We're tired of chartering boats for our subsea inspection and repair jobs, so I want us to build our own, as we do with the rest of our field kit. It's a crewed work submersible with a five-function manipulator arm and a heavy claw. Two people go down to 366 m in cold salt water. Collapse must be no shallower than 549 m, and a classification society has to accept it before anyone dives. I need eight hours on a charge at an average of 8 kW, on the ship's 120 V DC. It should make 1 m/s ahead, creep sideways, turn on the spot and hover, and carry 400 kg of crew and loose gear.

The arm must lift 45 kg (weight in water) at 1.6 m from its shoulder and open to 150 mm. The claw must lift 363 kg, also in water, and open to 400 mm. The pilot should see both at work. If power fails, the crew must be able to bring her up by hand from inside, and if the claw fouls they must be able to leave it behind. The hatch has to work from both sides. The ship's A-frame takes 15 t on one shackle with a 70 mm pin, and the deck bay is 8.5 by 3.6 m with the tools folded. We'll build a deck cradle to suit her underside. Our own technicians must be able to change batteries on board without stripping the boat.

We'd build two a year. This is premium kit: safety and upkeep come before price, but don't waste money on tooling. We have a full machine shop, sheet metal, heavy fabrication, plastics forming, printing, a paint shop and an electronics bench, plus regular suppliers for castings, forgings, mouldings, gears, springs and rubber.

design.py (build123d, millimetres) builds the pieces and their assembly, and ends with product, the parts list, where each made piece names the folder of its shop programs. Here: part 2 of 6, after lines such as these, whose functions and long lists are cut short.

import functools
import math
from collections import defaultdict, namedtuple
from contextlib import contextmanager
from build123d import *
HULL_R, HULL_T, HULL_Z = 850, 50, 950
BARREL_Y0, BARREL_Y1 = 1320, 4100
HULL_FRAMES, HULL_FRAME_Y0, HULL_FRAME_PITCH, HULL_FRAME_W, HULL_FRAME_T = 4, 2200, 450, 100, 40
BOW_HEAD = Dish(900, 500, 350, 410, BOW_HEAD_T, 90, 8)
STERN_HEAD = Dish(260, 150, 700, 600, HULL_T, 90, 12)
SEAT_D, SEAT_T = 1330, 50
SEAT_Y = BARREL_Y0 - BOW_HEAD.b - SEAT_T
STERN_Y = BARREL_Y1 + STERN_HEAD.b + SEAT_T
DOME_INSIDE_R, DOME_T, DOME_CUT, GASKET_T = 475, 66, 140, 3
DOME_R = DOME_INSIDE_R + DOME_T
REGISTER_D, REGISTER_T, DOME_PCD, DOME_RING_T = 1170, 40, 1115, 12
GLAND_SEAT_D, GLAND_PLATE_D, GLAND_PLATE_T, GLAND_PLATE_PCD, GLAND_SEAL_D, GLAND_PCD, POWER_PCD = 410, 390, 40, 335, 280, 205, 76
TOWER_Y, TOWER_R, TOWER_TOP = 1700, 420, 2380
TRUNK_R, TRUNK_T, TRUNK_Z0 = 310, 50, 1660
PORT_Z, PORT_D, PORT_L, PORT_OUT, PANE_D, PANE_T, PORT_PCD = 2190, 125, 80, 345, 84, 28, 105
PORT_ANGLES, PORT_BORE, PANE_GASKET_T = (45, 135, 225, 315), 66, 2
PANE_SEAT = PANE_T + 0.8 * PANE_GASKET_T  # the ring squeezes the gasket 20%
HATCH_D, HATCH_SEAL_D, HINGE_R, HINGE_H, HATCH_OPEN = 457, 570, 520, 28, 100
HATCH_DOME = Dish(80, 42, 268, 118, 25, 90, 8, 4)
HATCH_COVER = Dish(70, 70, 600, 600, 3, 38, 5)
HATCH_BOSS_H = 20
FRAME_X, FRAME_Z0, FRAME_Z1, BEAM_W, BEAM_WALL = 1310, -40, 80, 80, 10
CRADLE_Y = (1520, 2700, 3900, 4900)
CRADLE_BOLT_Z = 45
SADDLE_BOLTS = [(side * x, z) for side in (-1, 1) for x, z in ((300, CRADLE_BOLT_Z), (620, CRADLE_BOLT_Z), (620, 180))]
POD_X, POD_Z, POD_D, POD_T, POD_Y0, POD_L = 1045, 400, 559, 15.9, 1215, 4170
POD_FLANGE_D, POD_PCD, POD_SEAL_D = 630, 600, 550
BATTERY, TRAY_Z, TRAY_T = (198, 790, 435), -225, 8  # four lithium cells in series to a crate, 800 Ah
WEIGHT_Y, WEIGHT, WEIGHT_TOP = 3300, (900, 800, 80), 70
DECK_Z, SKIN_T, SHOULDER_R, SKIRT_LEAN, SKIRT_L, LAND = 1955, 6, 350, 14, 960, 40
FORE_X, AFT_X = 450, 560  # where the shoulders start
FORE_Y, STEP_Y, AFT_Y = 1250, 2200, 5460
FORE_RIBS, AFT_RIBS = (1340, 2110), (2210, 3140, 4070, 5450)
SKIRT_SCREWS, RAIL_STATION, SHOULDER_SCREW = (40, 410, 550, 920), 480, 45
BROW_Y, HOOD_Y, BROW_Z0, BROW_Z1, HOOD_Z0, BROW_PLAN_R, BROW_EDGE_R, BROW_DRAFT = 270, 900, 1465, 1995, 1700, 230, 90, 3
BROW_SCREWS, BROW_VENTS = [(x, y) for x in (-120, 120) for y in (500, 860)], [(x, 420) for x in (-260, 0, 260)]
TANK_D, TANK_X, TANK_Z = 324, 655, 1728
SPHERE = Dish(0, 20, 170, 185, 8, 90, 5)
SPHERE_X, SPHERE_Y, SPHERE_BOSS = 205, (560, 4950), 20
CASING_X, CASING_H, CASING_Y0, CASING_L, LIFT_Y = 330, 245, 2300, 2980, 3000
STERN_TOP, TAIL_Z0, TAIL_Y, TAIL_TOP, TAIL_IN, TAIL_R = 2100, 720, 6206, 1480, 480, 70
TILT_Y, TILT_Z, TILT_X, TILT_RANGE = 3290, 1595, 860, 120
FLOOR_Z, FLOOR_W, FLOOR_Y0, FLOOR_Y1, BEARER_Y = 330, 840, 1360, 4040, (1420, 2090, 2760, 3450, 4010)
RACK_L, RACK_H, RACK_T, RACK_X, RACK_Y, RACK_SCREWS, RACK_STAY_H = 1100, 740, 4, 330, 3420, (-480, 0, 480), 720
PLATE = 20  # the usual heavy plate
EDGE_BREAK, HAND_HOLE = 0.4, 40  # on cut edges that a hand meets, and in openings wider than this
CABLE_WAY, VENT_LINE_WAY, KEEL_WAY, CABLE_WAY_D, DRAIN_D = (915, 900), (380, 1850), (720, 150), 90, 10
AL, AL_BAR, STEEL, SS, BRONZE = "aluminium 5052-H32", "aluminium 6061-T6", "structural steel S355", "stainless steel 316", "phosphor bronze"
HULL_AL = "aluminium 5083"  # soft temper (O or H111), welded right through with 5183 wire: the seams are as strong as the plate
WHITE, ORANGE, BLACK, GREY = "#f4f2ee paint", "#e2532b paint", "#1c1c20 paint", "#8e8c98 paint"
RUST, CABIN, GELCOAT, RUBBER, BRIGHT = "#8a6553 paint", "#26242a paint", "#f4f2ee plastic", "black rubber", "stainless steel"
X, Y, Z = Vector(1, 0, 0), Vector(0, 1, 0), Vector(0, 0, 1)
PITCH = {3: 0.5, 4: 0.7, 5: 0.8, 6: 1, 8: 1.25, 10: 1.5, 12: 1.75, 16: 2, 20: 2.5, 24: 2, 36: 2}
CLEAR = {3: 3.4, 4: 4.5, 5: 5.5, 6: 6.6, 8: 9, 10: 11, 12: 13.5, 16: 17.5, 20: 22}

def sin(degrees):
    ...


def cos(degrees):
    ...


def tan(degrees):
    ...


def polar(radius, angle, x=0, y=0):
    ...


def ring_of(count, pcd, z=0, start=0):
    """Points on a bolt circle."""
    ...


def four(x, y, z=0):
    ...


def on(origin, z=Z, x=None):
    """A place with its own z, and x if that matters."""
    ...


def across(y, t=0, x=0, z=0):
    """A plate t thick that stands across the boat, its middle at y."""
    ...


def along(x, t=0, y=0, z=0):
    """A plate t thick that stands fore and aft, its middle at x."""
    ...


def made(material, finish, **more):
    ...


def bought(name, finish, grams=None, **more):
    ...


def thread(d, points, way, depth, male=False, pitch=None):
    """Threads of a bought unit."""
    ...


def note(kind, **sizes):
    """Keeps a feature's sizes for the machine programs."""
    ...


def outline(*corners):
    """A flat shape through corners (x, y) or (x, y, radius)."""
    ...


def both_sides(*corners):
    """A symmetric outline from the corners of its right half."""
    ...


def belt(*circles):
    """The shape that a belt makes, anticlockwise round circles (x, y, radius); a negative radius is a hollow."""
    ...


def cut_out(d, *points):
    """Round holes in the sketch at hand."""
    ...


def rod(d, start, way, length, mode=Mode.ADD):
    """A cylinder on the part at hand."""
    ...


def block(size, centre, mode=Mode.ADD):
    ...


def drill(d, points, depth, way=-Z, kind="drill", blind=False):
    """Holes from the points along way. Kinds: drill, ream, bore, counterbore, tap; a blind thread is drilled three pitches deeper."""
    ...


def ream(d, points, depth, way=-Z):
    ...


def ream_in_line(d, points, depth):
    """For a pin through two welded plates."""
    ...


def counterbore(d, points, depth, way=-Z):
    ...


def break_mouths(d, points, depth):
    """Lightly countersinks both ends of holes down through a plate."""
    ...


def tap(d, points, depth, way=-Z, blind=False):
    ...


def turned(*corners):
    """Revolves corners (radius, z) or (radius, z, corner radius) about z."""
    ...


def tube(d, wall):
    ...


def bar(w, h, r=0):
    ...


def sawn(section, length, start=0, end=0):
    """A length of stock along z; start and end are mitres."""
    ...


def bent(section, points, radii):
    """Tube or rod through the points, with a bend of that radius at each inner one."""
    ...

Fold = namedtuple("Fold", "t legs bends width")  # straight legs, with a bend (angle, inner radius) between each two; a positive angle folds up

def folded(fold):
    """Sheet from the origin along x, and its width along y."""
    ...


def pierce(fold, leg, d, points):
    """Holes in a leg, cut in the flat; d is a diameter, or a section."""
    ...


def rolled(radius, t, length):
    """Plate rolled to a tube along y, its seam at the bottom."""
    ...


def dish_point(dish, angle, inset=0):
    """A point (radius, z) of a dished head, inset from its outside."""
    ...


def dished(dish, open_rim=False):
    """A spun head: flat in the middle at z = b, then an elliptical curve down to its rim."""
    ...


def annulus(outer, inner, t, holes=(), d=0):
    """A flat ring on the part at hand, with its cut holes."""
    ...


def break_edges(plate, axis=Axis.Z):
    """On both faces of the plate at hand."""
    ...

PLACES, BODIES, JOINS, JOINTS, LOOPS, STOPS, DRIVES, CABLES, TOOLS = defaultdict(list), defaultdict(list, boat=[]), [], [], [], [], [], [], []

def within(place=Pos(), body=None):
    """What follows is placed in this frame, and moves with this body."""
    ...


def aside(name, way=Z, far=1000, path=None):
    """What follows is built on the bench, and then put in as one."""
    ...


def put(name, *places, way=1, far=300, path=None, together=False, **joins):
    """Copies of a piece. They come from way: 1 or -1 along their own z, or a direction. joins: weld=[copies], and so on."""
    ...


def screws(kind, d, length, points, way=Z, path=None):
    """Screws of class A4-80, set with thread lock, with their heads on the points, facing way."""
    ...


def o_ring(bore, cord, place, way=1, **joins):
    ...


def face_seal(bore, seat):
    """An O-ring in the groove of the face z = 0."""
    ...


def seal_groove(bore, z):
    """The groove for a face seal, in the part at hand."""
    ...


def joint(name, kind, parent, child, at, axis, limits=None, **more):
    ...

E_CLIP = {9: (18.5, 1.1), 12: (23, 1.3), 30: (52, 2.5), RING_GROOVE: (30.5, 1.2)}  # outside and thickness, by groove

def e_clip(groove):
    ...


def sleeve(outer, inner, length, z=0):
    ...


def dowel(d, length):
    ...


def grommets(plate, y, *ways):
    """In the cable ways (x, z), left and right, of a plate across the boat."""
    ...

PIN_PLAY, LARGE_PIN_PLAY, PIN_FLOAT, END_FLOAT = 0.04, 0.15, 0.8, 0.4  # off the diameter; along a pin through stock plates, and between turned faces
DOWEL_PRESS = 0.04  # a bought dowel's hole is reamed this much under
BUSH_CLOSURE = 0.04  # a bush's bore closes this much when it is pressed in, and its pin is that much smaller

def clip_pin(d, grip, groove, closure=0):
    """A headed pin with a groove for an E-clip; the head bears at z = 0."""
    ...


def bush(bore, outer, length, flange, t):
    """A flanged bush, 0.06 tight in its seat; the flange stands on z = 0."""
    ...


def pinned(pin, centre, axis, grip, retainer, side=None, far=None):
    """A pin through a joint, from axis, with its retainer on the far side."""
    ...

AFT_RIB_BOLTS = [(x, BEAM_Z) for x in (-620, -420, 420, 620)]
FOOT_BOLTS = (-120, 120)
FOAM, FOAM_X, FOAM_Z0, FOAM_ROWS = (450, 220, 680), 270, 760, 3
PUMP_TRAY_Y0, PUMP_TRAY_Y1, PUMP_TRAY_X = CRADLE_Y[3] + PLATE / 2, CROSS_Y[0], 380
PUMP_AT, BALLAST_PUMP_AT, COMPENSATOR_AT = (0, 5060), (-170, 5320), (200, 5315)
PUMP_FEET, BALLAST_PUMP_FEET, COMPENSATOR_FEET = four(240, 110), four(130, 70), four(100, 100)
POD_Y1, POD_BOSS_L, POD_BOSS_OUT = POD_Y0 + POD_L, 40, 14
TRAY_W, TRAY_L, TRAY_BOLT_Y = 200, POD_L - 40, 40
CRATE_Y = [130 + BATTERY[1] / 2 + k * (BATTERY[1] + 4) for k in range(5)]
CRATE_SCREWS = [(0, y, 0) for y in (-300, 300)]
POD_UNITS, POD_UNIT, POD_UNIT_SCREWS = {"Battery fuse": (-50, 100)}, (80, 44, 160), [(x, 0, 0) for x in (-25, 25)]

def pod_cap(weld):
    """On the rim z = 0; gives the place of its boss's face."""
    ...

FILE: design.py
def fit_pods():
    """The lids are aft, where a tray can be drawn out past the tail with nothing else taken off."""
    feet = [POD_Y1 - CRADLE_Y[k] - PLATE / 2 for k in (0, 3)]
    for side, name in ((-1, "starboard"), (1, "port")):
        with within(Pos(side * POD_X, POD_Y1, POD_Z) * Rot(0, 0, 180)):
            with aside(name + " pod"):
                shell = put("Pod tube", on((0, 0, 0), Y))
                for y in (*CRATE_Y[::-1], TRAY_BOLT_Y):
                    put("Tray seat", across(y, PLATE), way=-Y, far=y + 50, weld=shell)
                put("Tray keeper", across(TRAY_L), way=Y, weld=shell)
                seat = put("Pod flange", across(0), weld=shell)
                put("Pod foot", *(across(y) for y in feet), way=-Z, weld=shell)
                with within(on((0, POD_L, 0), Y)):
                    put("Pod relief valve", pod_cap(shell), far=60)
                with aside(name + " battery", path=[-Y * 40, Z * 10, -Y * (POD_L + 100)]), within(Pos(0, 0, TRAY_Z)):
                    put("Battery tray")
                    put("Battery", *(Pos(0, y, TRAY_T) for y in CRATE_Y), far=500)
                    for unit, at in POD_UNITS.items():
                        put(unit, Pos(*at, TRAY_T))
                    screws("Button screw", 8, 25, [(0, y + dy, 0) for y in CRATE_Y for _, dy, _ in CRATE_SCREWS] + [(x + dx, y, 0) for x, y in POD_UNITS.values() for dx, _, _ in POD_UNIT_SCREWS], -Z)
                screws("Bolt", 8, 20, [(x, TRAY_BOLT_Y, TRAY_Z + TRAY_T) for x in (-40, 40)])
                with within(across(-PLATE)):
                    face_seal(POD_SEAL_D, seat)
                    with aside(name + " pod lid", Z, 300):
                        flange = put("Pod lid flange")
                        with within(Pos(0, 0, PLATE)):
                            put("Power penetrator", pod_cap(flange), far=60)
                    screws("Cap screw", 10, 35, ring_of(8, POD_PCD, PLATE, 22.5))
            screws("Bolt", 16, 30, [(x, y - 12, CRADLE_BOLT_Z - POD_Z) for x in FOOT_BOLTS for y in feet], -Y)


# ================================================================ pressure hull
BARREL_L, HULL_BORE_R = BARREL_Y1 - BARREL_Y0, HULL_R - HULL_T
HULL_FRAME_Y = [HULL_FRAME_Y0 + k * HULL_FRAME_PITCH for k in range(HULL_FRAMES)]
PAST_FRAMES = 2 * HULL_FRAME_T  # what is welded in after the frames is carried in this far off the wall
TRUNK_TOP = TOWER_TOP - PLATE
LATCH_BOSS_D, LATCH_D, LATCH_BOSS_Z = 70, 30, (75, 200)


def trunk_opening(angle):
    """The barrel's opening for the trunk, with walls square to the plate: (angle from the top, y from the tower's axis)."""
    x, y = polar(TRUNK_R + 0.1, angle)
    return math.asin(x / HULL_BORE_R), y


@made(HULL_AL, WHITE, inside=CABIN)
def make_hull_barrel():
    with BuildPart() as barrel:
        rolled(HULL_R, HULL_T, BARREL_L)
        rims = [Wire([Edge.make_spline([(z * math.tan(turn), TOWER_Y - BARREL_Y0 + y, z) for turn, y in map(trunk_opening, range(0, 360, 10))], periodic=True, parameters=list(range(37)))]) for z in (700, 900)]
        add(Solid.make_loft(rims, ruled=True), mode=Mode.SUBTRACT)
        drill(LATCH_BOSS_D, [(0, WEIGHT_Y - BARREL_Y0, -HULL_R)], HULL_T + 2, Z)
    return barrel.part


@made(HULL_AL, CABIN)
def make_hull_frame():  # holds the barrel round; welded to it all along both edges
    with BuildPart() as frame:
        rolled(HULL_BORE_R, HULL_FRAME_T, HULL_FRAME_W)
        break_edges(frame, Axis.Y)
    return frame.part


@made(HULL_AL, WHITE, inside=CABIN)
def make_bow_head():  # inside, its seam is faired 1 in 3 down to the barrel's wall
    with BuildPart() as head:
        dished(BOW_HEAD)
    return head.part


@made(HULL_AL, WHITE, inside=CABIN)
def make_stern_head():
    with BuildPart() as head:
        dished(STERN_HEAD)
    return head.part


@made(HULL_AL, WHITE)
def make_penetrator_seat():  # it stiffens the opening
    with BuildPart() as seat:
        annulus(GLAND_SEAT_D, STERN_HEAD.hole, SEAT_T)
        seal_groove(GLAND_SEAL_D, SEAT_T)
        tap(12, ring_of(8, GLAND_PLATE_PCD, SEAT_T, 22.5), 26, blind=True)
    return seat.part


@made(HULL_AL, "#3a3a44 paint")
def make_dome_seat():
    with BuildPart() as seat:
        annulus(SEAT_D, BOW_HEAD.hole, SEAT_T)
        break_edges(seat)
    return seat.part


DOME_BASE_R = math.sqrt(DOME_R ** 2 - DOME_CUT ** 2)
REGISTER_BORE = 2 * round(DOME_BASE_R + 4)
LeadIn = namedtuple("LeadIn", "length angle edge_r")
REGISTER_LEAD = LeadIn(6, 20, 2)  # ISO 3601-2: its mouth is wider than the free O-ring, and it ends above the sealing line


@made(HULL_AL, "#55555e paint")
def make_dome_register():
    bore, (length, angle, edge_r) = REGISTER_BORE / 2, REGISTER_LEAD
    with BuildPart() as register:
        turned((bore, 0), (REGISTER_D / 2, 0), (REGISTER_D / 2, REGISTER_T), (bore + length * tan(angle), REGISTER_T, edge_r), (bore, REGISTER_T - length, edge_r))
        chamfer(register.faces().sort_by(Axis.Z)[-1].outer_wire().edges(), EDGE_BREAK)
        tap(12, ring_of(16, DOME_PCD, REGISTER_T, 11.25), 26, blind=True)
    return register.part


@made("rubber CR", RUBBER)
def make_dome_gasket():  # the window bears on it; the O-ring is what seals
    with BuildPart() as gasket:
        annulus(REGISTER_BORE - 2, BOW_HEAD.hole, GASKET_T)
    return gasket.part


def ball_cap(radius, base, bands=10):
    """Arcs of a sphere's outline from its pole down to z = base."""
    end = math.degrees(math.acos(base / radius))
    return [Edge.make_three_point_arc(*(polar(radius, 90 - end * (k + f) / bands) for f in (0, 0.5, 1))) for k in range(bands)]


@made("acrylic", "clear")
def make_dome_window():
    outside, inside = ball_cap(DOME_R, DOME_CUT), ball_cap(DOME_INSIDE_R, DOME_CUT)
    with BuildPart() as dome:
        rim = [Edge.make_line(outside[0] @ 0, inside[0] @ 0), Edge.make_line(outside[-1] @ 1, inside[-1] @ 1)]
        revolve(Plane.XZ * Face(Wire(outside + inside + rim)), Axis.Z, clean=False)
    return dome.part


DOME_SCREWS = ring_of(16, DOME_PCD, 0, 11.25)
DOME_RING_BORE = round(2 * math.sqrt(DOME_R ** 2 - (DOME_CUT + REGISTER_T - GASKET_T) ** 2)) + 3
DOME_SEAL_D, DOME_CORD = 1025, 16  # the ring wedges it 19% tight between window and register, and so presses the window home


@made(SS, BRIGHT)
def make_dome_ring():
    with BuildPart() as clamp:
        annulus(REGISTER_D, DOME_RING_BORE, DOME_RING_T, DOME_SCREWS, CLEAR[12])
        break_edges(clamp)
    return clamp.part


LINES = ["air", "pump", "release", "ballast pump", "stern", "bow", "depth", "valves", "starboard", "blow", "oxygen", "port", "lamps"]
POWER_LINES, PIPES, FITTED = ["port pod", "main", "starboard pod"], ("air", "release", "depth", "blow", "oxygen"), {}
GLANDS = dict(zip(LINES + POWER_LINES, ring_of(len(LINES), GLAND_PCD, GLAND_PLATE_T) + ring_of(len(POWER_LINES), POWER_PCD, GLAND_PLATE_T, -30)))


@made(SS, BRIGHT)
def make_penetrator_plate():
    with BuildPart() as plate:
        annulus(GLAND_PLATE_D, 0, GLAND_PLATE_T)
        tap(24, [GLANDS[name] for name in LINES], GLAND_PLATE_T)
        tap(36, [GLANDS[name] for name in POWER_LINES], GLAND_PLATE_T)
        drill(CLEAR[12], ring_of(8, GLAND_PLATE_PCD, GLAND_PLATE_T, 22.5), GLAND_PLATE_T)
    return plate.part


@made(AL, WHITE)
def make_hull_saddle():
    with BuildPart() as saddle:
        with BuildSketch():
            add(both_sides((660, CRADLE_BOLT_Z - 40, 20), (660, 480)))
            cut_out(2 * HULL_R, (0, HULL_Z))
            cut_out(110, (-490, 160), (490, 160))
            cut_out(CLEAR[20], *SADDLE_BOLTS)
        extrude(amount=PLATE)
        break_edges(saddle)
    return saddle.part


@made(AL, WHITE)
def make_floor_bearer():
    with BuildPart() as bearer:
        with BuildSketch():
            with Locations((0, HULL_Z)):
                Circle(HULL_BORE_R)
            add(both_sides((FLOOR_W / 2 + 20, 0), (FLOOR_W / 2 + 20, FLOOR_Z - SKIN_T)), mode=Mode.INTERSECT)
            cut_out(90, (-130, 245), (130, 245))
        extrude(amount=PLATE)
        tap(8, [(x, FLOOR_Z - SKIN_T, PLATE / 2) for x in (-380, 380)], 18, -Y, blind=True)
    return bearer.part


@made(AL, WHITE)
def make_rack_stay():  # ties the top of a rack to the hull
    face, z = RACK_X + RACK_T, FLOOR_Z + RACK_STAY_H
    with BuildPart() as stay:
        with BuildSketch():
            add(outline((face, z - 25), (HULL_R, z - 130), (HULL_R, z + 40), (face, z + 25)))
            with Locations((0, HULL_Z)):
                Circle(HULL_BORE_R, mode=Mode.INTERSECT)
        extrude(amount=PLATE)
        tap(8, [(face, z, PLATE / 2)], 18, X, blind=True)
    return stay.part


LIFT_BOLTS, LIFT_EYE_T, LIFT_EYE_Z = [(y, z) for y in (-60, 60) for z in (2030, 2130)], 40, 2420


@made(AL, WHITE)
def make_lift_lug():
    foot = HULL_Z + math.sqrt(HULL_R ** 2 - (LIFT_EYE_T / 2) ** 2)
    with BuildPart() as plate:
        with BuildSketch():
            add(outline((-330, foot), (115, foot), (115, 2175, 20), (-115, 2175, 20), (-115, 1935, 30), (-330, foot + 50, 20)))
            cut_out(CLEAR[20], *LIFT_BOLTS)
        extrude(amount=PLATE)
    return plate.part


@made(STEEL, BLACK)
def make_lift_eye():
    with BuildPart() as eye:
        with BuildSketch():
            add(both_sides((105, 1985, 15), (105, LIFT_EYE_Z + 105, 105)))
        extrude(amount=LIFT_EYE_T)
        break_edges(eye)
        for d, places in ((75, [(0, LIFT_EYE_Z)]), (CLEAR[20], LIFT_BOLTS)):
            holes = [(y, z, LIFT_EYE_T) for y, z in places]
            drill(d, holes, LIFT_EYE_T)
            break_mouths(d, holes, LIFT_EYE_T)
    return eye.part


# ---------------------------------------------------------------- drop weight
# The weight hangs on a cross bar. With the safety pin drawn, 230 N on the lever turns the bar into the weight's slot, and it falls.
LATCH_TOP, LATCH_BAR, LATCH_SLOT, LATCH_TURN, LATCH_COLLAR_D = FLOOR_Z + 10, (170, 44, 20), (100, 190), 60, 42
LEVER_L, LEVER_T, LEVER_STOP, LEVER_LOCK, LEVER_ANGLE = 340, 8, 100, 200, -90 - LATCH_TURN / 2
CHOCK_X, CHOCK_Y, BUFFER_X, BUFFER_D, SAFETY_LIFT = 420, 330, 360, 50, 20
WEIGHT_PLAY, WEIGHT_HOLE_D = 8, 48  # the weight sits on the buffers' cones, clear of the chocks, so that the bar never clamps a thick plate
CHOCK_Z = WEIGHT_TOP + WEIGHT_PLAY


@made(HULL_AL, WHITE)
def make_latch_boss():
    r, bore, length = LATCH_BOSS_D / 2, LATCH_D / 2, LATCH_BOSS_Z[1] - LATCH_BOSS_Z[0]
    with BuildPart() as boss:
        turned((bore + 1, 0), (r - 1, 0), (r, 1), (r, length - 1), (r - 1, length), (bore + 1, length), (bore, length - 1), (bore, 1))
    return boss.part


@made(SS, BRIGHT)
def make_latch_shaft():  # its collar keeps the sea from driving it in once the weight is gone
    r, foot, seal = LATCH_D / 2 - 0.04, WEIGHT_TOP - WEIGHT[2], LATCH_BOSS_Z[0] + 30
    with BuildPart() as shaft:
        turned((0, foot), (LATCH_COLLAR_D / 2, foot), (LATCH_COLLAR_D / 2, LATCH_BOSS_Z[0] - 1), (r, LATCH_BOSS_Z[0] - 1), (r, seal), (12.5, seal), (12.5, seal + 4), (r, seal + 4), (r, LATCH_BOSS_Z[1] + 39), (r - 1, LATCH_BOSS_Z[1] + 40), (0, LATCH_BOSS_Z[1] + 40))
        ream(10.05, [(r, 0, LATCH_BOSS_Z[1] + 20)], LATCH_D, -X)
    return shaft.part


@made(SS, BRIGHT)
def make_latch_bar():
    with BuildPart() as tee:
        with BuildSketch():
            RectangleRounded(*LATCH_BAR[:2], 10)
        extrude(amount=LATCH_BAR[2])
    return tee.part


@made(BRONZE, "bronze")
def make_latch_hub():
    top = LATCH_TOP - LATCH_BOSS_Z[1]
    with BuildPart() as hub:
        turned((LATCH_D / 2 + 1, 0), (29, 0), (30, 1), (30, top - 1), (29, top), (LATCH_D / 2, top), (LATCH_D / 2, 1))
        ream(10 - DOWEL_PRESS, [(30, 0, 20)], 60, -X)
        tap(6, ring_of(2, 45, top), 14, blind=True)
    return hub.part


@bought("ISO2338 10x60", BRIGHT, material=SS)
def make_latch_pin():
    with BuildPart() as pin:
        rod(10, (0, 0, 0), Z, 60)
    return pin.part


@made(SS, "#c0281e paint")
def make_latch_lever():
    with BuildPart() as lever:
        with BuildSketch():
            add(belt((0, 0, 34), (LEVER_L, 0, 14)))
        extrude(amount=LEVER_T)
        break_edges(lever)
        drill(CLEAR[6], ring_of(2, 45, LEVER_T, -LEVER_ANGLE), LEVER_T)
        ream(8 - DOWEL_PRESS, [(LEVER_STOP, 0, LEVER_T)], LEVER_T)
        drill(8.2, [(LEVER_LOCK, 0, LEVER_T)], LEVER_T)
        tap(8, [(LEVER_L, 0, LEVER_T)], LEVER_T)
    return lever.part


@bought("ISO2338 8x24", BRIGHT, material=SS)
def make_latch_stop_pin():
    return dowel(8, 24)


@bought("fixed handle M8, 22 x 80", "black plastic", 60, material="PA6", threads=thread(8, [(0, 0, 0)], -Z, LEVER_T, True))
def make_latch_handle():
    with BuildPart() as handle:
        turned((0, -LEVER_T), (4, -LEVER_T), (4, 0), (8, 0), (11, 80, 8), (0, 80))
    return handle.part


@bought("ball-lock pin 8 x 30", BRIGHT, 35, material=SS)
def make_safety_pin():
    with BuildPart() as pin:
        turned((0, -30), (3, -30), (3.98, -29), (3.98, 0), (7, 0), (7, 14), (15, 18, 2), (15, 26, 3), (0, 26))
    return pin.part


@made(AL, WHITE)
def make_weight_chock():
    with BuildPart() as chock:
        with BuildSketch():
            add(both_sides((CHOCK_X, CHOCK_Z), (CHOCK_X, 300)))
            cut_out(2 * HULL_R, (0, HULL_Z))
        extrude(amount=PLATE)
        tap(10, [(x, CHOCK_Z, PLATE / 2) for x in (-BUFFER_X, BUFFER_X)], 20, Y, blind=True)
    return chock.part


@bought("conical rubber buffer 50 x 35 with an M10 stud", RUBBER, 90, material="rubber EPDM", threads=thread(10, [(0, 0, 0)], -Z, 16, True))
def make_weight_buffer():  # it centres the weight, and lets go of it
    with BuildPart() as buffer:
        turned((0, -16), (5, -16), (5, 0), (BUFFER_D / 2, 0), (BUFFER_D / 2, 4), (17, 35, 6), (0, 35))
    return buffer.part


@made("mild steel S235", GREY)
def make_drop_weight():  # flame-cut steel
    with BuildPart() as weight:
        with BuildSketch():
            RectangleRounded(*WEIGHT[:2], 40)
            RectangleRounded(*LATCH_SLOT, 15, mode=Mode.SUBTRACT)
        extrude(amount=WEIGHT[2])
        break_edges(weight)
        drill(WEIGHT_HOLE_D, four(BUFFER_X, CHOCK_Y, WEIGHT[2]), WEIGHT[2])
    return weight.part


def fit_drop_weight():
    with within(Pos(0, WEIGHT_Y, 0)):
        put("Weight buffer", *(on(p, -Z) for p in four(BUFFER_X, CHOCK_Y, CHOCK_Z)), far=20)
        put("Drop weight", Pos(0, 0, WEIGHT_TOP - WEIGHT[2]), way=-Z)
        with within(body="weight latch"):
            with aside("weight latch", -Z, 400):
                shaft = put("Latch shaft")
                put("Latch bar", Pos(0, 0, WEIGHT_TOP - WEIGHT[2] - LATCH_BAR[2]) * Rot(0, 0, 90 - LATCH_TURN), way=-Z, weld=shaft)
                o_ring(25, 3, Pos(0, 0, LATCH_BOSS_Z[0] + 32))
            hub = put("Latch hub", Pos(0, 0, LATCH_BOSS_Z[1]), path=[Z * 600, -Y * 3000])
            put("Latch pin", on((-30, 0, LATCH_BOSS_Z[1] + 20), X), path=[X * 70, Z * 600, -Y * 3000], press=hub)
        joint("weight latch", "hinge", "boat", "weight latch", (0, 0, 0), Z, (0, LATCH_TURN), after={"safety pin": SAFETY_LIFT}, holds_by=["Latch bar-1", "Drop weight-1"])  # friction, and the safety pin


# ---------------------------------------------------------------- tower and hatch
SCREEN_ARC, SCREEN_SCREWS = 165, (15, 60, 105, 150)
SCREEN_STARTS = (269.5, 75.5)
TOWER_SCREWS = [start - angle for start in SCREEN_STARTS for angle in SCREEN_SCREWS]
DOG_NOTCH, DOG_T, DOG_SHAFT_D, DOG_THREAD, DOG_TURNS, WHEEL_BORE, WHEEL_HUB = (60, 258), 25, 40, 24, 3.5, 20, 32
HATCH_TAIL_W, HINGE_LUG_X = 80, 72
HATCH_CROWN = PLATE + HATCH_DOME.skirt + HATCH_DOME.b
HATCH_BOSS_TOP, HATCH_BOSS_FOOT = HATCH_CROWN + HATCH_BOSS_H, HATCH_CROWN - HATCH_DOME.t - 15
WHEEL_Z = -PLATE - DOG_T - DOG_TURNS * PITCH[DOG_THREAD]  # the top of the handwheel's hub
SPRING_LEVER, SPRING_FOOT, SPRING_EYE_T, SPRING_SLOT = polar(70, 20), (470, 1990), 10, 76  # from the hinge; from the tower's axis and the datum
SPRING_X = -(SPRING_EYE_T + PLATE) / 2 - 0.5  # the plates that it hangs on
SPRING_ENDS = Vector(0, *SPRING_FOOT), Vector(0, HINGE_R + SPRING_LEVER[0], TOWER_TOP + HINGE_H + SPRING_LEVER[1])


@made(HULL_AL, "#b9b7c0 paint")
def make_trunk():
    with BuildPart() as trunk:
        sawn(tube(2 * TRUNK_R, TRUNK_T), TRUNK_TOP - TRUNK_Z0)
        for angle in PORT_ANGLES:
            out = Vector(polar(1, angle))
            ream(PORT_D, [out * TRUNK_R + Z * (PORT_Z - TRUNK_Z0)], TRUNK_T + 15, -out)
    return trunk.part


@made(AL_BAR, ORANGE)
def make_viewport_boss():
    r, seat = PORT_D / 2 - 0.12, PORT_L - PANE_SEAT
    with BuildPart() as boss:
        turned((PORT_BORE / 2, 1), (PORT_BORE / 2 + 1, 0), (r - 1, 0), (r, 1), (r, PORT_L - 1), (r - 1, PORT_L), (PANE_D / 2 + 1.2, PORT_L), (PANE_D / 2 + 0.2, PORT_L - 1), (PANE_D / 2 + 0.2, seat), (PORT_BORE / 2, seat))
        tap(6, ring_of(4, PORT_PCD, PORT_L, 45), 12, blind=True)
    return boss.part


@made("rubber CR", RUBBER)
def make_viewport_gasket():
    with BuildPart() as gasket:
        annulus(PANE_D, PORT_BORE, PANE_GASKET_T)
    return gasket.part


@made("acrylic", "clear")
def make_viewport_pane():
    r = PANE_D / 2
    with BuildPart() as pane:
        turned((0, 0), (r - 1, 0), (r, 1), (r, PANE_T - 1), (r - 1, PANE_T), (0, PANE_T))
    return pane.part


@made(SS, ORANGE)
def make_viewport_ring():
    with BuildPart() as retainer:
        annulus(PORT_D, PORT_BORE + 4, 6, ring_of(4, PORT_PCD, 0, 45), CLEAR[6])
    return retainer.part


@made(AL, ORANGE)
def make_hatch_seat():
    with BuildPart() as seat:
        with BuildSketch():
            Circle(TOWER_R - SKIN_T)
            add(both_sides((HINGE_LUG_X + 28, 0), (HINGE_LUG_X + 28, HINGE_R + 70, 15)))
            add(both_sides((SPRING_SLOT / 2, HINGE_R - 30, 10), (SPRING_SLOT / 2, HINGE_R + 100)), mode=Mode.SUBTRACT)
            cut_out(HATCH_D, (0, 0))
            for k in range(3):
                add(both_sides((DOG_NOTCH[0] / 2, 200), (DOG_NOTCH[0] / 2, DOG_NOTCH[1], 10)), rotation=120 * k + 180, mode=Mode.SUBTRACT)
        extrude(amount=PLATE)
        break_edges(seat)
        seal_groove(HATCH_SEAL_D, PLATE)
        for angle in TOWER_SCREWS:
            tap(6, [(*polar(TOWER_R - SKIN_T, angle), PLATE / 2)], 14, -Vector(polar(1, angle)), blind=True)
    return seat.part


@made(AL, ORANGE)
def make_hinge_lug():
    with BuildPart() as plate:
        with BuildSketch():
            add(belt((-40, -HINGE_H, 0), (50, -HINGE_H, 0), (0, 0, 24)))
        extrude(amount=PLATE)
        ream_in_line(16, [(0, 0, PLATE)], PLATE)
    return plate.part


@made(AL, ORANGE)
def make_hatch_ring():
    with BuildPart() as rim:
        with BuildSketch():
            Circle(TRUNK_R + 15)
            add(both_sides((HATCH_TAIL_W / 2, 0), (HATCH_TAIL_W / 2, HINGE_R - 30)))
            cut_out(2 * (HATCH_DOME.flat + HATCH_DOME.a) - 60, (0, 0))
            with Locations((SPRING_X, HINGE_R)):
                Rectangle(PLATE + 0.4, 280, mode=Mode.SUBTRACT)
        extrude(amount=PLATE)
    return rim.part


@made(HULL_AL, ORANGE)
def make_hatch_dome():
    with BuildPart() as dome:
        dished(HATCH_DOME)
    return dome.part


@made(AL, ORANGE)
def make_hatch_ear():  # its flat back lands on the seat when the hatch is open
    back = HATCH_OPEN - 90
    heel = polar(HINGE_H, back)
    with BuildPart() as ear:
        with BuildSketch():
            add(outline((-140, 2 - HINGE_H), (-10, 2 - HINGE_H), (-10, -10), (-140, -10)))
            Circle(HINGE_H - 2)
            add(outline((0, 0), heel, polar(50, back + 90, *heel), polar(50, back + 90, -10, 0), (-20, 0)))
        extrude(amount=PLATE)
        ream_in_line(20, [(0, 0, PLATE)], PLATE)
    return ear.part


@made(BRONZE, "bronze")
def make_hinge_bush():
    return bush(16, 20, PLATE, 28, 1.5)


HINGE_GRIP = 2 * HINGE_LUG_X + PLATE


@made(SS, BRIGHT)
def make_hinge_pin():
    return clip_pin(16, HINGE_GRIP, 12, BUSH_CLOSURE)


@made(HULL_AL, ORANGE)
def make_hatch_boss():
    bore, step, foot, top = DOG_SHAFT_D / 2, HATCH_CROWN, HATCH_BOSS_FOOT, HATCH_BOSS_TOP
    with BuildPart() as boss:
        turned((bore + 1, foot), (HATCH_DOME.hole / 2 - 1.2, foot), (HATCH_DOME.hole / 2 - 0.2, foot + 1), (HATCH_DOME.hole / 2 - 0.2, step), (58, step), (58, top), (bore + 1, top), (bore, top - 1), (bore, foot + 1))
        tap(6, ring_of(4, 94, top, 45), 15, blind=True)
    return boss.part


@made(AL, ORANGE)
def make_hatch_cover():
    with BuildPart() as cover:
        dished(HATCH_COVER, open_rim=True)
        drill(CLEAR[6], ring_of(4, 94, HATCH_COVER.b, 45), HATCH_COVER.t)
    return cover.part


@made(AL, ORANGE)
def make_hatch_rib():
    angles = (3, 18, 33)
    with BuildPart() as rib:
        with BuildSketch():
            with BuildLine():
                under = ThreePointArc(*(dish_point(HATCH_COVER, a, -0.02) for a in angles))
                over = ThreePointArc(*(dish_point(HATCH_COVER, a, -14) for a in angles))
                Line(under @ 0, over @ 0)
                Line(under @ 1, over @ 1)
            make_face()
        extrude(amount=8)
        break_edges(rib)
    return rib.part


# The dogs pass the seat's notches and go a sixth of a turn with the spindle, to a stop; it then draws them up under the seat, which squeezes the seal.
# Turned back, it carries them to a second stop, under the notches, and lowers them.
DOG_WASHER_T, DOG_SEAL_Z, DOG_CLIP_Z = 2, HATCH_BOSS_TOP - 30, HATCH_BOSS_FOOT - END_FLOAT
WHEEL_PIN_Z = WHEEL_Z - 10
DOG_SHUT, DOG_SWING = -30, 60  # the angle of the dog that meets the stops, and its swing between them
DOG_STOP, DOG_STOP_R, DOG_FLANK = (40, 30), 239, 18.6  # length and height; its middle along the dog, and its face beside it

@made(SS, BRIGHT, threads=thread(DOG_THREAD, [(0, 0, WHEEL_Z)], Z, -WHEEL_Z - 8, True))
def make_dog_spindle():  # a bar through its head turns it from outside
    r, head, end, foot = DOG_SHAFT_D / 2 - 0.04, HATCH_BOSS_TOP + DOG_WASHER_T, WHEEL_BORE / 2 - 0.02, WHEEL_Z - WHEEL_HUB
    clip = DOG_CLIP_Z - E_CLIP[30][1] - 0.05
    with BuildPart() as spindle:
        turned((0, foot), (end - 1, foot), (end, foot + 1), (end, WHEEL_Z), (DOG_THREAD / 2, WHEEL_Z), (DOG_THREAD / 2, clip - 6), (r - 1, clip - 6), (r, clip - 5), (r, clip), (15, clip), (15, DOG_CLIP_Z), (r, DOG_CLIP_Z),
               (r, DOG_SEAL_Z), (17.5, DOG_SEAL_Z), (17.5, DOG_SEAL_Z + 4), (r, DOG_SEAL_Z + 4), (r, head), (29, head), (29, head + 19), (26, head + 22), (0, head + 22))
        note("thread", d=DOG_THREAD, ends=(WHEEL_Z, -8))
        drill(12, [(29, 0, head + 10)], 58, -X)
        ream(8 - DOWEL_PRESS, [(end, 0, WHEEL_PIN_Z)], WHEEL_BORE, -X)
    return spindle.part


@bought("thrust washer 40 x 60 x 2", "bronze", material=BRONZE)
def make_spindle_washer():
    return sleeve(60, DOG_SHAFT_D + 0.3, DOG_WASHER_T)


@bought("E-clip DIN 6799, groove 30", BRIGHT, material=SS)
def make_spindle_clip():
    return e_clip(30)


@made(STEEL, "#c0281e paint", threads=thread(DOG_THREAD, [(0, 0, 0)], Z, DOG_T))
def make_hatch_dogs():
    with BuildPart() as dogs:
        with BuildSketch():
            Circle(45)
            for k in range(3):
                add(both_sides((26, 0), (18, DOG_NOTCH[1] - 12, 8)), rotation=120 * k)
        extrude(amount=DOG_T)
        break_edges(dogs)
        tap(DOG_THREAD, [(0, 0, DOG_T)], DOG_T)
    return dogs.part


@made(AL, ORANGE)
def make_dog_stop():
    with BuildPart() as stop:
        with BuildSketch():
            RectangleRounded(*DOG_STOP, 2)
        extrude(amount=PLATE)
    return stop.part


@bought("disc handwheel 250, bore 20, cross-drilled", BLACK, 1500, material=AL_BAR)
def make_handwheel():
    with BuildPart() as wheel:
        turned((WHEEL_BORE / 2, 0), (20, 0), (20, -26), (101, -26), (101, -20, 5), (125, -20, 11), (125, -44, 11), (101, -44, 11), (101, -WHEEL_HUB), (WHEEL_BORE / 2, -WHEEL_HUB))
        drill(8.05, [(20, 0, WHEEL_PIN_Z - WHEEL_Z)], 40, -X)
    return wheel.part


@bought("ISO2338 8x40", BRIGHT, material=SS)
def make_handwheel_pin():
    return dowel(8, 40)


@made(AL, ORANGE)
def make_spring_lever():
    with BuildPart() as lever:
        with BuildSketch():
            add(belt((-140, 2 - HINGE_H, 0), (0, 0, HINGE_H - 2), (*SPRING_LEVER, 20), (0, 0, HINGE_H - 2), (-70, 3, 0), (-140, 3, 0)))
            cut_out(20, (0, 0))
        extrude(amount=PLATE)
        ream(16, [(*SPRING_LEVER, PLATE)], PLATE)
    return lever.part


@made(AL, WHITE)
def make_spring_bracket():
    root = math.sqrt(TRUNK_R ** 2 - (SPRING_X + PLATE / 2) ** 2) - SPRING_FOOT[0]
    with BuildPart() as bracket:
        with BuildSketch():
            add(belt((root, -20, 0), (0, 0, 20), (root, 80, 0)))
        extrude(amount=PLATE)
        ream(16, [(0, 0, PLATE)], PLATE)
    return bracket.part


def fit_tower_shell(barrel):
    trunk = put("Trunk", Pos(0, TOWER_Y, TRUNK_Z0), way=Z, far=800, weld=barrel)
    with within(Pos(0, TOWER_Y, 0)):
        put("Viewport boss", *(Rot(0, 0, a) * on((PORT_OUT - PORT_L, 0, PORT_Z), X) for a in PORT_ANGLES), weld=trunk)
        with aside("hatch seat", Z, 300), within(Pos(0, 0, TRUNK_TOP)):
            seat = put("Hatch seat", weld=trunk)
            for side, angle in ((-1, DOG_SHUT), (1, DOG_SHUT + DOG_SWING)):
                put("Dog stop", Rot(0, 0, angle) * along(DOG_STOP_R, PLATE, side * (DOG_FLANK + DOG_STOP[0] / 2), -DOG_STOP[1] / 2), way=-Z, far=50, weld=seat)
        put("Hinge lug", *(along(x, PLATE, HINGE_R, TOWER_TOP + HINGE_H) for x in (-HINGE_LUG_X, HINGE_LUG_X)), way=Z, weld=seat)
        put("Spring bracket", along(SPRING_X, PLATE, *SPRING_FOOT), way=Y, weld=trunk)


def fit_hatch():
    for angle in PORT_ANGLES:
        with within(Pos(0, TOWER_Y, PORT_Z) * Rot(0, 0, angle) * on((PORT_OUT, 0, 0), X)):
            put("Viewport gasket", Pos(0, 0, -PANE_SEAT), far=60)
            put("Viewport pane", Pos(0, 0, -PANE_T), far=60)
            put("Viewport ring", far=30)
            screws("Cap screw", 6, 16, ring_of(4, PORT_PCD, 6, 45))
    with within(Pos(0, TOWER_Y, TOWER_TOP)):
        face_seal(HATCH_SEAL_D, ["Hatch seat-1"])
        with within(body="hatch"), aside("hatch", Z, 400):
            rim = put("Hatch ring")
            dome = put("Hatch dome", Pos(0, 0, PLATE + HATCH_DOME.skirt), weld=rim)
            put("Hatch boss", weld=dome)
            ears = [put("Hatch ear", along(side * (HATCH_TAIL_W + PLATE) / 2, PLATE, HINGE_R, HINGE_H), way=X * side, weld=rim) for side in (-1, 1)]
            put("Spring lever", along(SPRING_X, PLATE, HINGE_R, HINGE_H), way=Z, weld=rim)
            for side, ear in zip((-1, 1), ears):
                put("Hinge bush", on((side * (HATCH_TAIL_W / 2 + PLATE), HINGE_R, HINGE_H), X * side), far=40, press=ear)
            with aside("hatch cover", Z, 200), within(Pos(0, 0, HATCH_BOSS_TOP + HATCH_COVER.t - HATCH_COVER.b)):
                cover = put("Hatch cover")
                put("Hatch rib", *(Rot(0, 0, a) * across(0, 8) for a in (-105, -70, 20, 160)), way=Z, weld=cover)
            screws("Button screw", 6, 16, ring_of(4, 94, HATCH_BOSS_TOP + HATCH_COVER.t, 45))
        pinned("Hinge pin", (0, HINGE_R, HINGE_H), X, HINGE_GRIP, "Pin clip", Y)
        inside = [-Z * 1300, -Y * 1600]  # through the bow opening
        with within(body="dog spindle"):
            put("Spindle washer", Pos(0, 0, HATCH_BOSS_TOP), far=30)
            with aside("dog spindle", Z, 300):
                spindle = put("Dog spindle")
                seal = o_ring(35, 3, Pos(0, 0, DOG_SEAL_Z + 2), -1)
            put("Spindle clip", on((0, 0, DOG_CLIP_Z), -Z, -X), path=[X * 45, *inside], snap=spindle)
            with within(body="dogs"):
                put("Hatch dogs", Pos(0, 0, -PLATE - DOG_T), path=inside)
            put("Handwheel", Pos(0, 0, WHEEL_Z), path=inside)
            put("Handwheel pin", on((-20, 0, WHEEL_PIN_Z), X), path=[X * 170, *inside], press=spindle)
        joint("hatch", "hinge", "boat", "hatch", (0, HINGE_R, HINGE_H), -X, (0, HATCH_OPEN), after={"dog spindle": 360 * DOG_TURNS, "dogs.turn": DOG_SWING}, holds_by="hand")  # its strut carries most of it, and holds it open
        joint("dog spindle", "hinge", "hatch", "dog spindle", (0, 0, 0), Z, (0, 360 * DOG_TURNS), holds_by=[seal[0], "Hatch boss-1"])
        joint("dogs", "turn-slide", "hatch", "dogs", (0, 0, -PLATE), Z, range={"turn": [0, DOG_SWING], "slide": [-DOG_TURNS * PITCH[DOG_THREAD], 0]})
        STOPS.extend({"joint": "dogs.turn", "at": at, "between": ["Hatch dogs-1", f"Dog stop-{k}"]} for k, at in ((1, 0), (2, DOG_SWING)))
        STOPS.extend([{"joint": "hatch", "at": 0, "between": ["Hatch ring-1", "Hatch seat-1"]}, {"joint": "hatch", "at": HATCH_OPEN, "between": ["Hatch ear-1", "Hatch seat-1"]}])


def fit_hull():
    with aside("hull", Z, 2500):
        barrel = put("Hull barrel", Pos(0, BARREL_Y0, HULL_Z))
        for k, y in enumerate(HULL_FRAME_Y):  # their butts lie to starboard and port in turn, clear of the barrel's seam
            put("Hull frame", Pos(0, y - HULL_FRAME_W / 2, HULL_Z) * Rot(0, 90 + 180 * k, 0), way=Y, far=BARREL_Y1 - y + HULL_FRAME_W, weld=barrel)
        for y in (*BEARER_Y[2::-1], *BEARER_Y[3:]):
            put("Floor bearer", across(y, PLATE), path=[Z * PAST_FRAMES, (Y if y > BEARER_Y[2] else -Y) * 1600], weld=barrel)
        for y in RACK_SCREWS[::2]:
            for side in (1, -1):
                put("Rack stay", Pos(0, RACK_Y + y, 0) * Rot(0, 0, 90 - 90 * side) * across(0, PLATE), path=[X * (-side * PAST_FRAMES), Y * 1300], weld=barrel)
        put("Latch boss", Pos(0, WEIGHT_Y, LATCH_BOSS_Z[0]), way=-Z, weld=barrel)
        head = put("Bow head", on((0, BARREL_Y0, HULL_Z), -Y), weld=barrel)
        stern = put("Stern head", on((0, BARREL_Y1, HULL_Z), Y), weld=barrel)
        gland_seat = put("Penetrator seat", on((0, STERN_Y - SEAT_T, HULL_Z), Y), weld=stern)
        seat = put("Dome seat", across(SEAT_Y + SEAT_T, z=HULL_Z), weld=head)
        put("Dome register", across(SEAT_Y, z=HULL_Z), weld=seat)
        put("Hull saddle", *(across(y - PLATE / 2) for y in CRADLE_Y[:3]), way=-Z, far=500, weld=barrel)
        put("Weight chock", *(across(WEIGHT_Y + y, PLATE) for y in (-CHOCK_Y, CHOCK_Y)), way=-Z, weld=barrel)
        put("Lift lug", *(along(side * (LIFT_EYE_T + PLATE) / 2, PLATE, LIFT_Y) for side in (-1, 1)), way=Z, weld=barrel)
        fit_ribs(barrel)
        fit_tower_shell(barrel)
    screws("Bolt", 20, 40, [(x, y - 1.5 * PLATE, z) for x, z in SADDLE_BOLTS for y in CRADLE_Y[:3]], -Y)
    with within(on((0, STERN_Y, HULL_Z), Y, X)):
        face_seal(GLAND_SEAL_D, gland_seat)
        with aside("penetrator plate", Z, 150):
            put("Penetrator plate")
            for name, at in GLANDS.items():
                FITTED[name] = put("Power penetrator" if name in POWER_LINES else "Hull valve" if name in PIPES else "Penetrator", Pos(at), far=60)[0]
        screws("Cap screw", 12, 60, ring_of(8, GLAND_PLATE_PCD, GLAND_PLATE_T, 22.5), path=[Z * 120])
    fit_drop_weight()
    fit_hatch()


def fit_dome():
    with within(across(SEAT_Y, z=HULL_Z)):
        put("Dome gasket", glue=["Dome seat-1"])
        put("Dome window", Pos(0, 0, GASKET_T - DOME_CUT), far=600)
        o_ring(DOME_SEAL_D, DOME_CORD, Pos(0, 0, REGISTER_T - 0.45 * DOME_CORD), press=["Dome window-1", "Dome register-1"])
        put("Dome ring", Pos(0, 0, REGISTER_T), far=600)
        screws("Cap screw", 12, 30, [(x, y, REGISTER_T + DOME_RING_T) for x, y, _ in DOME_SCREWS])


# ================================================================ casing
SKIRT_OUT, SKIRT_DOWN = (cos(SKIRT_LEAN), sin(SKIRT_LEAN)), (sin(SKIRT_LEAN), -cos(SKIRT_LEAN))
UNDER_DECK, SHOULDER_Z0 = DECK_Z - SKIN_T, DECK_Z - SHOULDER_R
DECK_SCREW_IN, TRIM = 80, 0.1  # TRIM: a formed skin is trimmed this much proud
BOTTLE_D, BOTTLE_L, AIR_Z, OXYGEN_AT, STRAP_AT = 229, 1450, (980, 1290, 1600), (160, 4000), 400
STRAP_GAP = 1  # left under its feet, so that the screws draw it tight
STRAP = Fold(3, (30, BOTTLE_D / 2 - 7 - STRAP_GAP, BOTTLE_D / 2 - 7 - STRAP_GAP, 30), ((90, 4), (-180, BOTTLE_D / 2), (90, 4)), 40)
STRAP_HALF = BOTTLE_D / 2 + 37
STRAP_SCREW = STRAP_HALF - 12
STERN_FACE, MAIN_SEAT_Y = AFT_Y + PLATE, TAIL_Y + 1
AIR_BOTTLE_Y = AFT_Y - PLATE
BAG_D, BAG_L, BAG_Z, BAG_FOOT, BAG_FEET = 380, 760, 1620, (870, 220), four(415, 80)


def skirt(x0, station, out=0):
    """A point (x, z) of the side skin, that far down from the shoulder."""
    return tuple(c + (SHOULDER_R + out) * n + station * d for c, n, d in zip((x0, SHOULDER_Z0), SKIRT_OUT, SKIRT_DOWN))


def skin_screws(x0):
    """(x, z) and the way out, for each screw of a side panel in one rib."""
    return [((x0 - LAND / 2, DECK_Z), (0, 1))] + [(skirt(x0, s), SKIRT_OUT) for s in SKIRT_SCREWS]


def shoulder_screw():
    return polar(SHOULDER_R, SHOULDER_SCREW, FORE_X, SHOULDER_Z0), polar(1, SHOULDER_SCREW)


def rib(x0, *lower, ways=(), more=()):
    """A rib under the skin; without lower corners it straddles the hull."""
    with BuildPart() as plate:
        with BuildSketch():
            corner = x0 + (SHOULDER_R - SKIN_T) * tan((90 - SKIRT_LEAN) / 2)
            add(both_sides(*lower, skirt(x0, SKIRT_L, -SKIN_T), (corner, UNDER_DECK, SHOULDER_R - SKIN_T)))
            if not lower:
                cut_out(2 * HULL_R, (0, HULL_Z))
                add(both_sides((HULL_R, 0), (HULL_R, HULL_Z)), mode=Mode.SUBTRACT)
            for d, (x, z) in ways:
                cut_out(d, (-x, z), (x, z))
        extrude(amount=PLATE)
        break_edges(plate)
        for (x, z), (i, k) in [*skin_screws(x0), ((x0 - DECK_SCREW_IN, DECK_Z), (0, 1)), *more]:
            for side in (-1, 1):
                tap(8, [(side * (x - SKIN_T * i), z - SKIN_T * k, PLATE / 2)], 24, Vector(-side * i, -k, 0), blind=True)
        if lower:
            drill(CLEAR[10], [(x, z, PLATE) for x, z in AFT_RIB_BOLTS], PLATE)
            tap(6, [(x, z + j, PLATE) for z in AIR_Z for x, j, _ in four(STRAP_AT, STRAP_SCREW)], PLATE)
    return plate.part


@made(AL, WHITE)
def make_fore_rib():
    return rib(FORE_X, ways=[(CABLE_WAY_D, CABLE_WAY), (140, (570, 1760))], more=[shoulder_screw(), ((60, DECK_Z), (0, 1))])


@made(AL, WHITE)
def make_aft_rib():
    return rib(AFT_X, ways=[(CABLE_WAY_D, CABLE_WAY), (CABLE_WAY_D, VENT_LINE_WAY)])


@made(AL, WHITE)
def make_aft_bulkhead():
    hem = skirt(AFT_X, SKIRT_L, -SKIN_T)[1]
    return rib(AFT_X, (PUMP_TRAY_X + 10, 780, 80), (PUMP_TRAY_X + 10, FRAME_Z0 + 20), (700, FRAME_Z0 + 20), (700, hem, 60), ways=[(300, (760, 1140))])


TANK_L, VENT_BOSS_D, VENT_BOSS_L, VENT_L = AFT_RIBS[1] - AFT_RIBS[0] - PLATE, 32, 20, 110
VENT = on((0, TANK_D / 2 + 2, TANK_L / 2), Y, X)  # at the crown, so that no air stays behind


@made(AL_BAR, WHITE)
def make_ballast_tank():  # open to the sea below; the ribs are its ends
    with BuildPart() as tank:
        sawn(tube(TANK_D, 8), TANK_L)
        drill(60, [(0, -TANK_D / 2, z) for z in (150, TANK_L - 150)], 12, Y)
        drill(VENT_BOSS_D, [(0, TANK_D / 2, TANK_L / 2)], 10, -Y)
    return tank.part


@made(AL_BAR, WHITE)
def make_vent_boss():
    r = VENT_BOSS_D / 2 - 0.05
    with BuildPart() as boss:
        turned((0, -VENT_BOSS_L), (r - 1, -VENT_BOSS_L), (r, 1 - VENT_BOSS_L), (r, 0), (0, 0))
        tap(16, [(0, 0, 0)], VENT_BOSS_L)
    return boss.part


@bought("angle vent valve M16, solenoid 24 V, with a non-return port for blowing air", BRIGHT, 600, material=SS, threads=thread(16, [(0, 0, 0)], -Z, 18, True))
def make_vent_valve():
    with BuildPart() as valve:
        turned((0, -18), (8, -18), (8, 0), (12, 0), (12, 12), (0, 12))
        rod(30, (18, 0, 17), -X, VENT_L + 18)
        rod(11, (0, 0, -18), Z, 35, Mode.SUBTRACT)
        rod(13, (18, 0, 17), -X, 28, Mode.SUBTRACT)
    return valve.part


ACTUATOR_PCD = 156


@made(AL, WHITE)
def make_tilt_bracket():
    with BuildPart() as bracket:
        with BuildSketch():
            root = AFT_RIBS[1] + PLATE / 2 - TILT_Y
            add(outline((root, -100), (100, -100, 40), (100, 100, 40), (root, 100)))
        extrude(amount=PLATE)
        tap(10, ring_of(4, ACTUATOR_PCD, PLATE, 45), PLATE)
    return bracket.part


BROW_PLATE_Z = BROW_Z1 - SKIN_T - PLATE
AERIAL_AT, BEACON_AT, FRONT_FOOT = (215, 1120), (-35, 1185), (0, 1030)
FOOT_SCREW = 36
HOOD_SCREWS = [(-120, 940), (120, 940)]
AERIAL_SCREWS = [(AERIAL_AT[0], AERIAL_AT[1] + y) for y in (-98, 98)]
BEACON_SCREWS = [(BEACON_AT[0] + x, BEACON_AT[1]) for x in (-115, 115)]
FRONT_FOOT_SCREW = (FRONT_FOOT[0], FRONT_FOOT[1] - FOOT_SCREW)


@made(AL, WHITE)
def make_brow_web():
    root = FORE_RIBS[0] - PLATE / 2
    with BuildPart() as web:
        with BuildSketch():
            add(outline((root, HULL_Z + HULL_R + 10), (root, UNDER_DECK - 4), (FORE_Y - 10, UNDER_DECK - 4), (FORE_Y - 10, BROW_PLATE_Z), (480, BROW_PLATE_Z), (480, BROW_PLATE_Z - 60, 30), (950, 1760, 200)))
        extrude(amount=PLATE)
    return web.part


@made(AL, WHITE)
def make_brow_plate():
    with BuildPart() as plate:
        with BuildSketch():
            add(both_sides((290, 465, 30), (290, FORE_Y - 5, 30)))
            cut_out(150, (-150, 720), (150, 720))
        extrude(amount=PLATE)
        break_edges(plate)
        tap(8, [(*p, PLATE) for p in BROW_SCREWS + HOOD_SCREWS + AERIAL_SCREWS + BEACON_SCREWS], PLATE)
        tap(6, [(*FRONT_FOOT_SCREW, PLATE)], PLATE)
        hangers = [(x, SPHERE_Y[0], PLATE) for x in (-SPHERE_X, SPHERE_X)]
        drill(CLEAR[12], hangers, PLATE)
        counterbore(20, hangers, 12.5)
    return plate.part


def fit_ribs(barrel):
    fore = put("Fore rib", *(across(y, PLATE) for y in FORE_RIBS), way=Z, far=1300, weld=barrel)
    aft = put("Aft rib", *(across(y, PLATE) for y in AFT_RIBS[:3]), way=Z, far=1300, weld=barrel)
    for side in (-1, 1):
        for k in (0, 1):
            tank = put("Ballast tank", tank_place(side, k), way=Z, far=500, weld=aft[k:k + 2])
            put("Vent boss", tank_place(side, k) * VENT, far=40, weld=tank)
        put("Tilt bracket", along(side * (TILT_X - PLATE / 2), PLATE, TILT_Y, TILT_Z), way=X * side, weld=aft[1:2])
    web = put("Brow web", along(0, PLATE), way=-Y, weld=fore[:1])
    put("Brow plate", Pos(0, 0, BROW_PLATE_Z), weld=web)


def tank_place(side, bay):
    return on((side * TANK_X, AFT_RIBS[bay] + PLATE / 2 + TANK_L * (side > 0), TANK_Z), Y * -side, X * side)


@made(SS, BRIGHT)
def make_sphere_half():
    with BuildPart() as half:
        dished(SPHERE)
    return half.part


@made(SS, BRIGHT)
def make_sphere_boss():
    with BuildPart() as boss:
        turned((0, 0), (SPHERE.flat, 0), (SPHERE.flat, SPHERE_BOSS - 1), (SPHERE.flat - 1, SPHERE_BOSS), (0, SPHERE_BOSS))
        tap(12, [(0, 0, SPHERE_BOSS)], SPHERE_BOSS)
    return boss.part


@made(SS, BRIGHT)
def make_sphere_bottom():
    with BuildPart() as half:
        dished(SPHERE._replace(hole=24.5))
    return half.part


@bought("weld-in oil union 24", BRIGHT, 130, material=SS)
def make_oil_union():
    with BuildPart() as union:
        turned((5, -SPHERE.t), (12.2, -SPHERE.t), (12.2, 0), (18, 0), (18, 12), (9, 12), (9, 30), (5, 30))
    return union.part


def trim_spheres(y, top, length, seat, way):
    for side in (-1, 1):
        with within(Pos(side * SPHERE_X, y, top - SPHERE_BOSS - SPHERE.b)):
            with aside(f"trim sphere {len(PLACES['Sphere half']) + 1}", way, 500):
                upper = put("Sphere half")
                lower = put("Sphere bottom", Rot(180, 0, 0), weld=upper)
                put("Sphere boss", Pos(0, 0, SPHERE.b), weld=upper)
                put("Oil union", on((0, 0, -SPHERE.b), -Z), weld=lower)
        screws("Cap screw", 12, length, [(side * SPHERE_X, y, top + seat)])


def gas_bottle():
    r, wall = BOTTLE_D / 2, 6
    with BuildPart() as bottle:
        turned((0, -BOTTLE_L / 2), (r, -BOTTLE_L / 2, 50), (r, BOTTLE_L / 2 - 90, 90), (22, BOTTLE_L / 2 - 20), (22, BOTTLE_L / 2 + 70), (0, BOTTLE_L / 2 + 70),
               (0, BOTTLE_L / 2 - 30), (22, BOTTLE_L / 2 - 30), (r - wall, BOTTLE_L / 2 - 95, 84), (r - wall, wall - BOTTLE_L / 2, 44), (0, wall - BOTTLE_L / 2))
    return bottle.part


@bought("air cylinder 50 l 200 bar with valve", GREY, 62000, material="alloy steel 42CrMo4")
def make_air_bottle():
    return gas_bottle()


@bought("oxygen cylinder 50 l 200 bar with regulator", BLACK, 62000, material="alloy steel 42CrMo4")
def make_oxygen_bottle():
    return gas_bottle()


@made(SS, BRIGHT)
def make_bottle_strap():
    with BuildPart() as strap:
        folded(STRAP)
        pierce(STRAP, 0, CLEAR[6], [(STRAP_HALF - STRAP_SCREW, STRAP.width / 2)])
        pierce(STRAP, 3, CLEAR[6], [(STRAP.legs[3] - STRAP_HALF + STRAP_SCREW, STRAP.width / 2)])
    return strap.part


def strapped(name, place, length):
    """A bottle along y on the face z = 0."""
    with within(place):
        bottle = put(name, on((0, 0, BOTTLE_D / 2), Y), way=Z, far=120)
        put("Bottle strap", *(Pos(-STRAP_HALF, y - STRAP.width / 2, STRAP_GAP) for y in (-STRAP_AT, STRAP_AT)), far=250, clamp=bottle)
        screws("Cap screw", 6, length, four(STRAP_SCREW, STRAP_AT, STRAP_GAP + STRAP.t))


def footed(size, feet):
    """The foot plate of a bought unit, with its screw holes."""
    block((*size, 10), (0, 0, 5))
    drill(CLEAR[10], [(x, y, 10) for x, y, _ in feet], 10)


@bought("subsea hydraulic power unit 120 V 4 kW, 140 bar 12 l/min, with filter, relief valve and thermal protector", GREY, 62000, material=AL_BAR)
def make_hydraulic_pump():
    with BuildPart() as pump:
        footed((520, 260), PUMP_FEET)
        block((400, 120, 50), (0, 0, 35))
        rod(190, (-330, 0, 140), X, 420)
        rod(130, (90, 0, 140), X, 200)
        block((90, 110, 110), (220, 0, 235))
    return pump.part


@bought("oil ballast pump 120 V 1.1 kW, 60 bar, with transfer valves and thermal protector", GREY, 21000, material=SS)
def make_ballast_pump():
    with BuildPart() as pump:
        footed((300, 180), BALLAST_PUMP_FEET)
        block((200, 70, 40), (0, 0, 30))
        rod(110, (-170, 0, 95), X, 330)
    return pump.part


@bought("oil compensator 20 l in a flooded cage", BLACK, 26000, material=AL_BAR)
def make_compensator():
    with BuildPart() as compensator:
        footed((240, 240), COMPENSATOR_FEET)
        rod(240, (0, 0, 10), Z, 520)
    return compensator.part


@bought("oil ballast bag 80 l in a flooded cage", BLACK, 85000, material=AL_BAR)
def make_ballast_bag():  # full, with the trim spheres empty
    with BuildPart() as bag:
        footed(BAG_FOOT, BAG_FEET)
        rod(BAG_D, (-BAG_L / 2, 0, BAG_D / 2 + 5), X, BAG_L)
    return bag.part


def stern_half_width(z):
    x, top = skirt(AFT_X, 0)
    return x + (top - z) * tan(SKIRT_LEAN)


STAPLE_X, STAPLE_SPAN, STAPLE_H, STROBE_X = -690, 75, 230, -655


@made(AL, WHITE)
def make_stern_plate():
    with BuildPart() as plate:
        with BuildSketch():
            add(both_sides((600, 1500, 200), (600, TAIL_Z0), (stern_half_width(TAIL_Z0), TAIL_Z0), (stern_half_width(STERN_TOP), STERN_TOP, 30)))
        extrude(amount=PLATE)
        break_edges(plate)
        tap(10, [(x, BAG_Z + j, PLATE) for x, j, _ in BAG_FEET], PLATE)
        tap(10, [(STROBE_X, STERN_TOP, PLATE / 2)], 20, -Y, blind=True)
        drill(16, [(STAPLE_X + x, STERN_TOP, PLATE / 2) for x in (-STAPLE_SPAN, STAPLE_SPAN + 25)], 20, -Y, blind=True)
    return plate.part


@made(AL, WHITE)
def make_stern_staple():
    left, right = STAPLE_X - STAPLE_SPAN, STAPLE_X + STAPLE_SPAN + 25
    with BuildPart() as staple:
        bent({"type": "round", "d": 16}, [(left, 0, -20), (left, 0, 45), (right, 0, STAPLE_H + 20), (right, 0, -20)], (36, 36))
    return staple.part


@bought("self-powered xenon flasher", "black plastic", 500, material="acetal (POM)", threads=thread(10, [(0, 0, 0)], -Z, 16, True))
def make_flasher():
    with BuildPart() as flasher:
        turned((0, -16), (5, -16), (5, 0), (26, 0), (26, 75, 20), (0, 75))
    return flasher.part


def fit_stern_bay():
    with within(Pos(0, 0, FRAME_Z1 - 18)):
        for name, at, feet in (("Hydraulic pump", PUMP_AT, PUMP_FEET), ("Ballast pump", BALLAST_PUMP_AT, BALLAST_PUMP_FEET), ("Compensator", COMPENSATOR_AT, COMPENSATOR_FEET)):
            put(name, Pos(*at), far=700)
            screws("Bolt", 10, 20, [(at[0] + x, at[1] + y, 10) for x, y, _ in feet])
    with aside("aft bulkhead", Z, 2300):
        bulkhead = put("Aft bulkhead", across(AFT_Y))
        plate = put("Stern plate", across(STERN_FACE), way=Y, weld=bulkhead)
        put("Stern staple", Pos(0, AFT_Y + PLATE / 2, STERN_TOP), weld=plate)
        put("Flasher", Pos(STROBE_X, AFT_Y + PLATE / 2, STERN_TOP), path=[Z * 18, Y * 100])
        with within(on((0, STERN_FACE, BAG_Z), Y, X)):
            put("Ballast bag", far=50)
            screws("Bolt", 10, 25, [(x, y, 10) for x, y, _ in BAG_FEET])
        for side in (-1, 1):
            for row in range(FOAM_ROWS):
                put("Buoyancy block", on((side * FOAM_X, AFT_Y, FOAM_Z0 + (row + 0.5) * FOAM[1]), Y, X), far=50, glue=bulkhead)
        for z in AIR_Z:
            strapped("Air bottle", on((0, AIR_BOTTLE_Y, z), -Y, -Z), 16)
    screws("Bolt", 10, 30, [(x, AFT_Y - PLATE, z) for x, z in AFT_RIB_BOLTS], -Y)
    for side in (-1, 1):
        put("Vent valve", *(tank_place(side, bay) * VENT for bay in (0, 1)), far=30)
    for k, y in enumerate(FORE_RIBS):
        grommets(f"Fore rib-{k + 1}", y, CABLE_WAY)
    for k, y in enumerate(AFT_RIBS[:3]):
        grommets(f"Aft rib-{k + 1}", y, *(CABLE_WAY, VENT_LINE_WAY)[:1 + (k > 0)])


# ---------------------------------------------------------------- skin
# No screw squeezes plastic: shoulders and sleeves take the clamp, and wide holes and slots let the skin grow with heat.
SKIN_HOLE, SKIN_SLOT, CLOSE_HOLE, PANEL_Y0 = 15, bar(15, 28, 7), 12, STEP_Y - 30
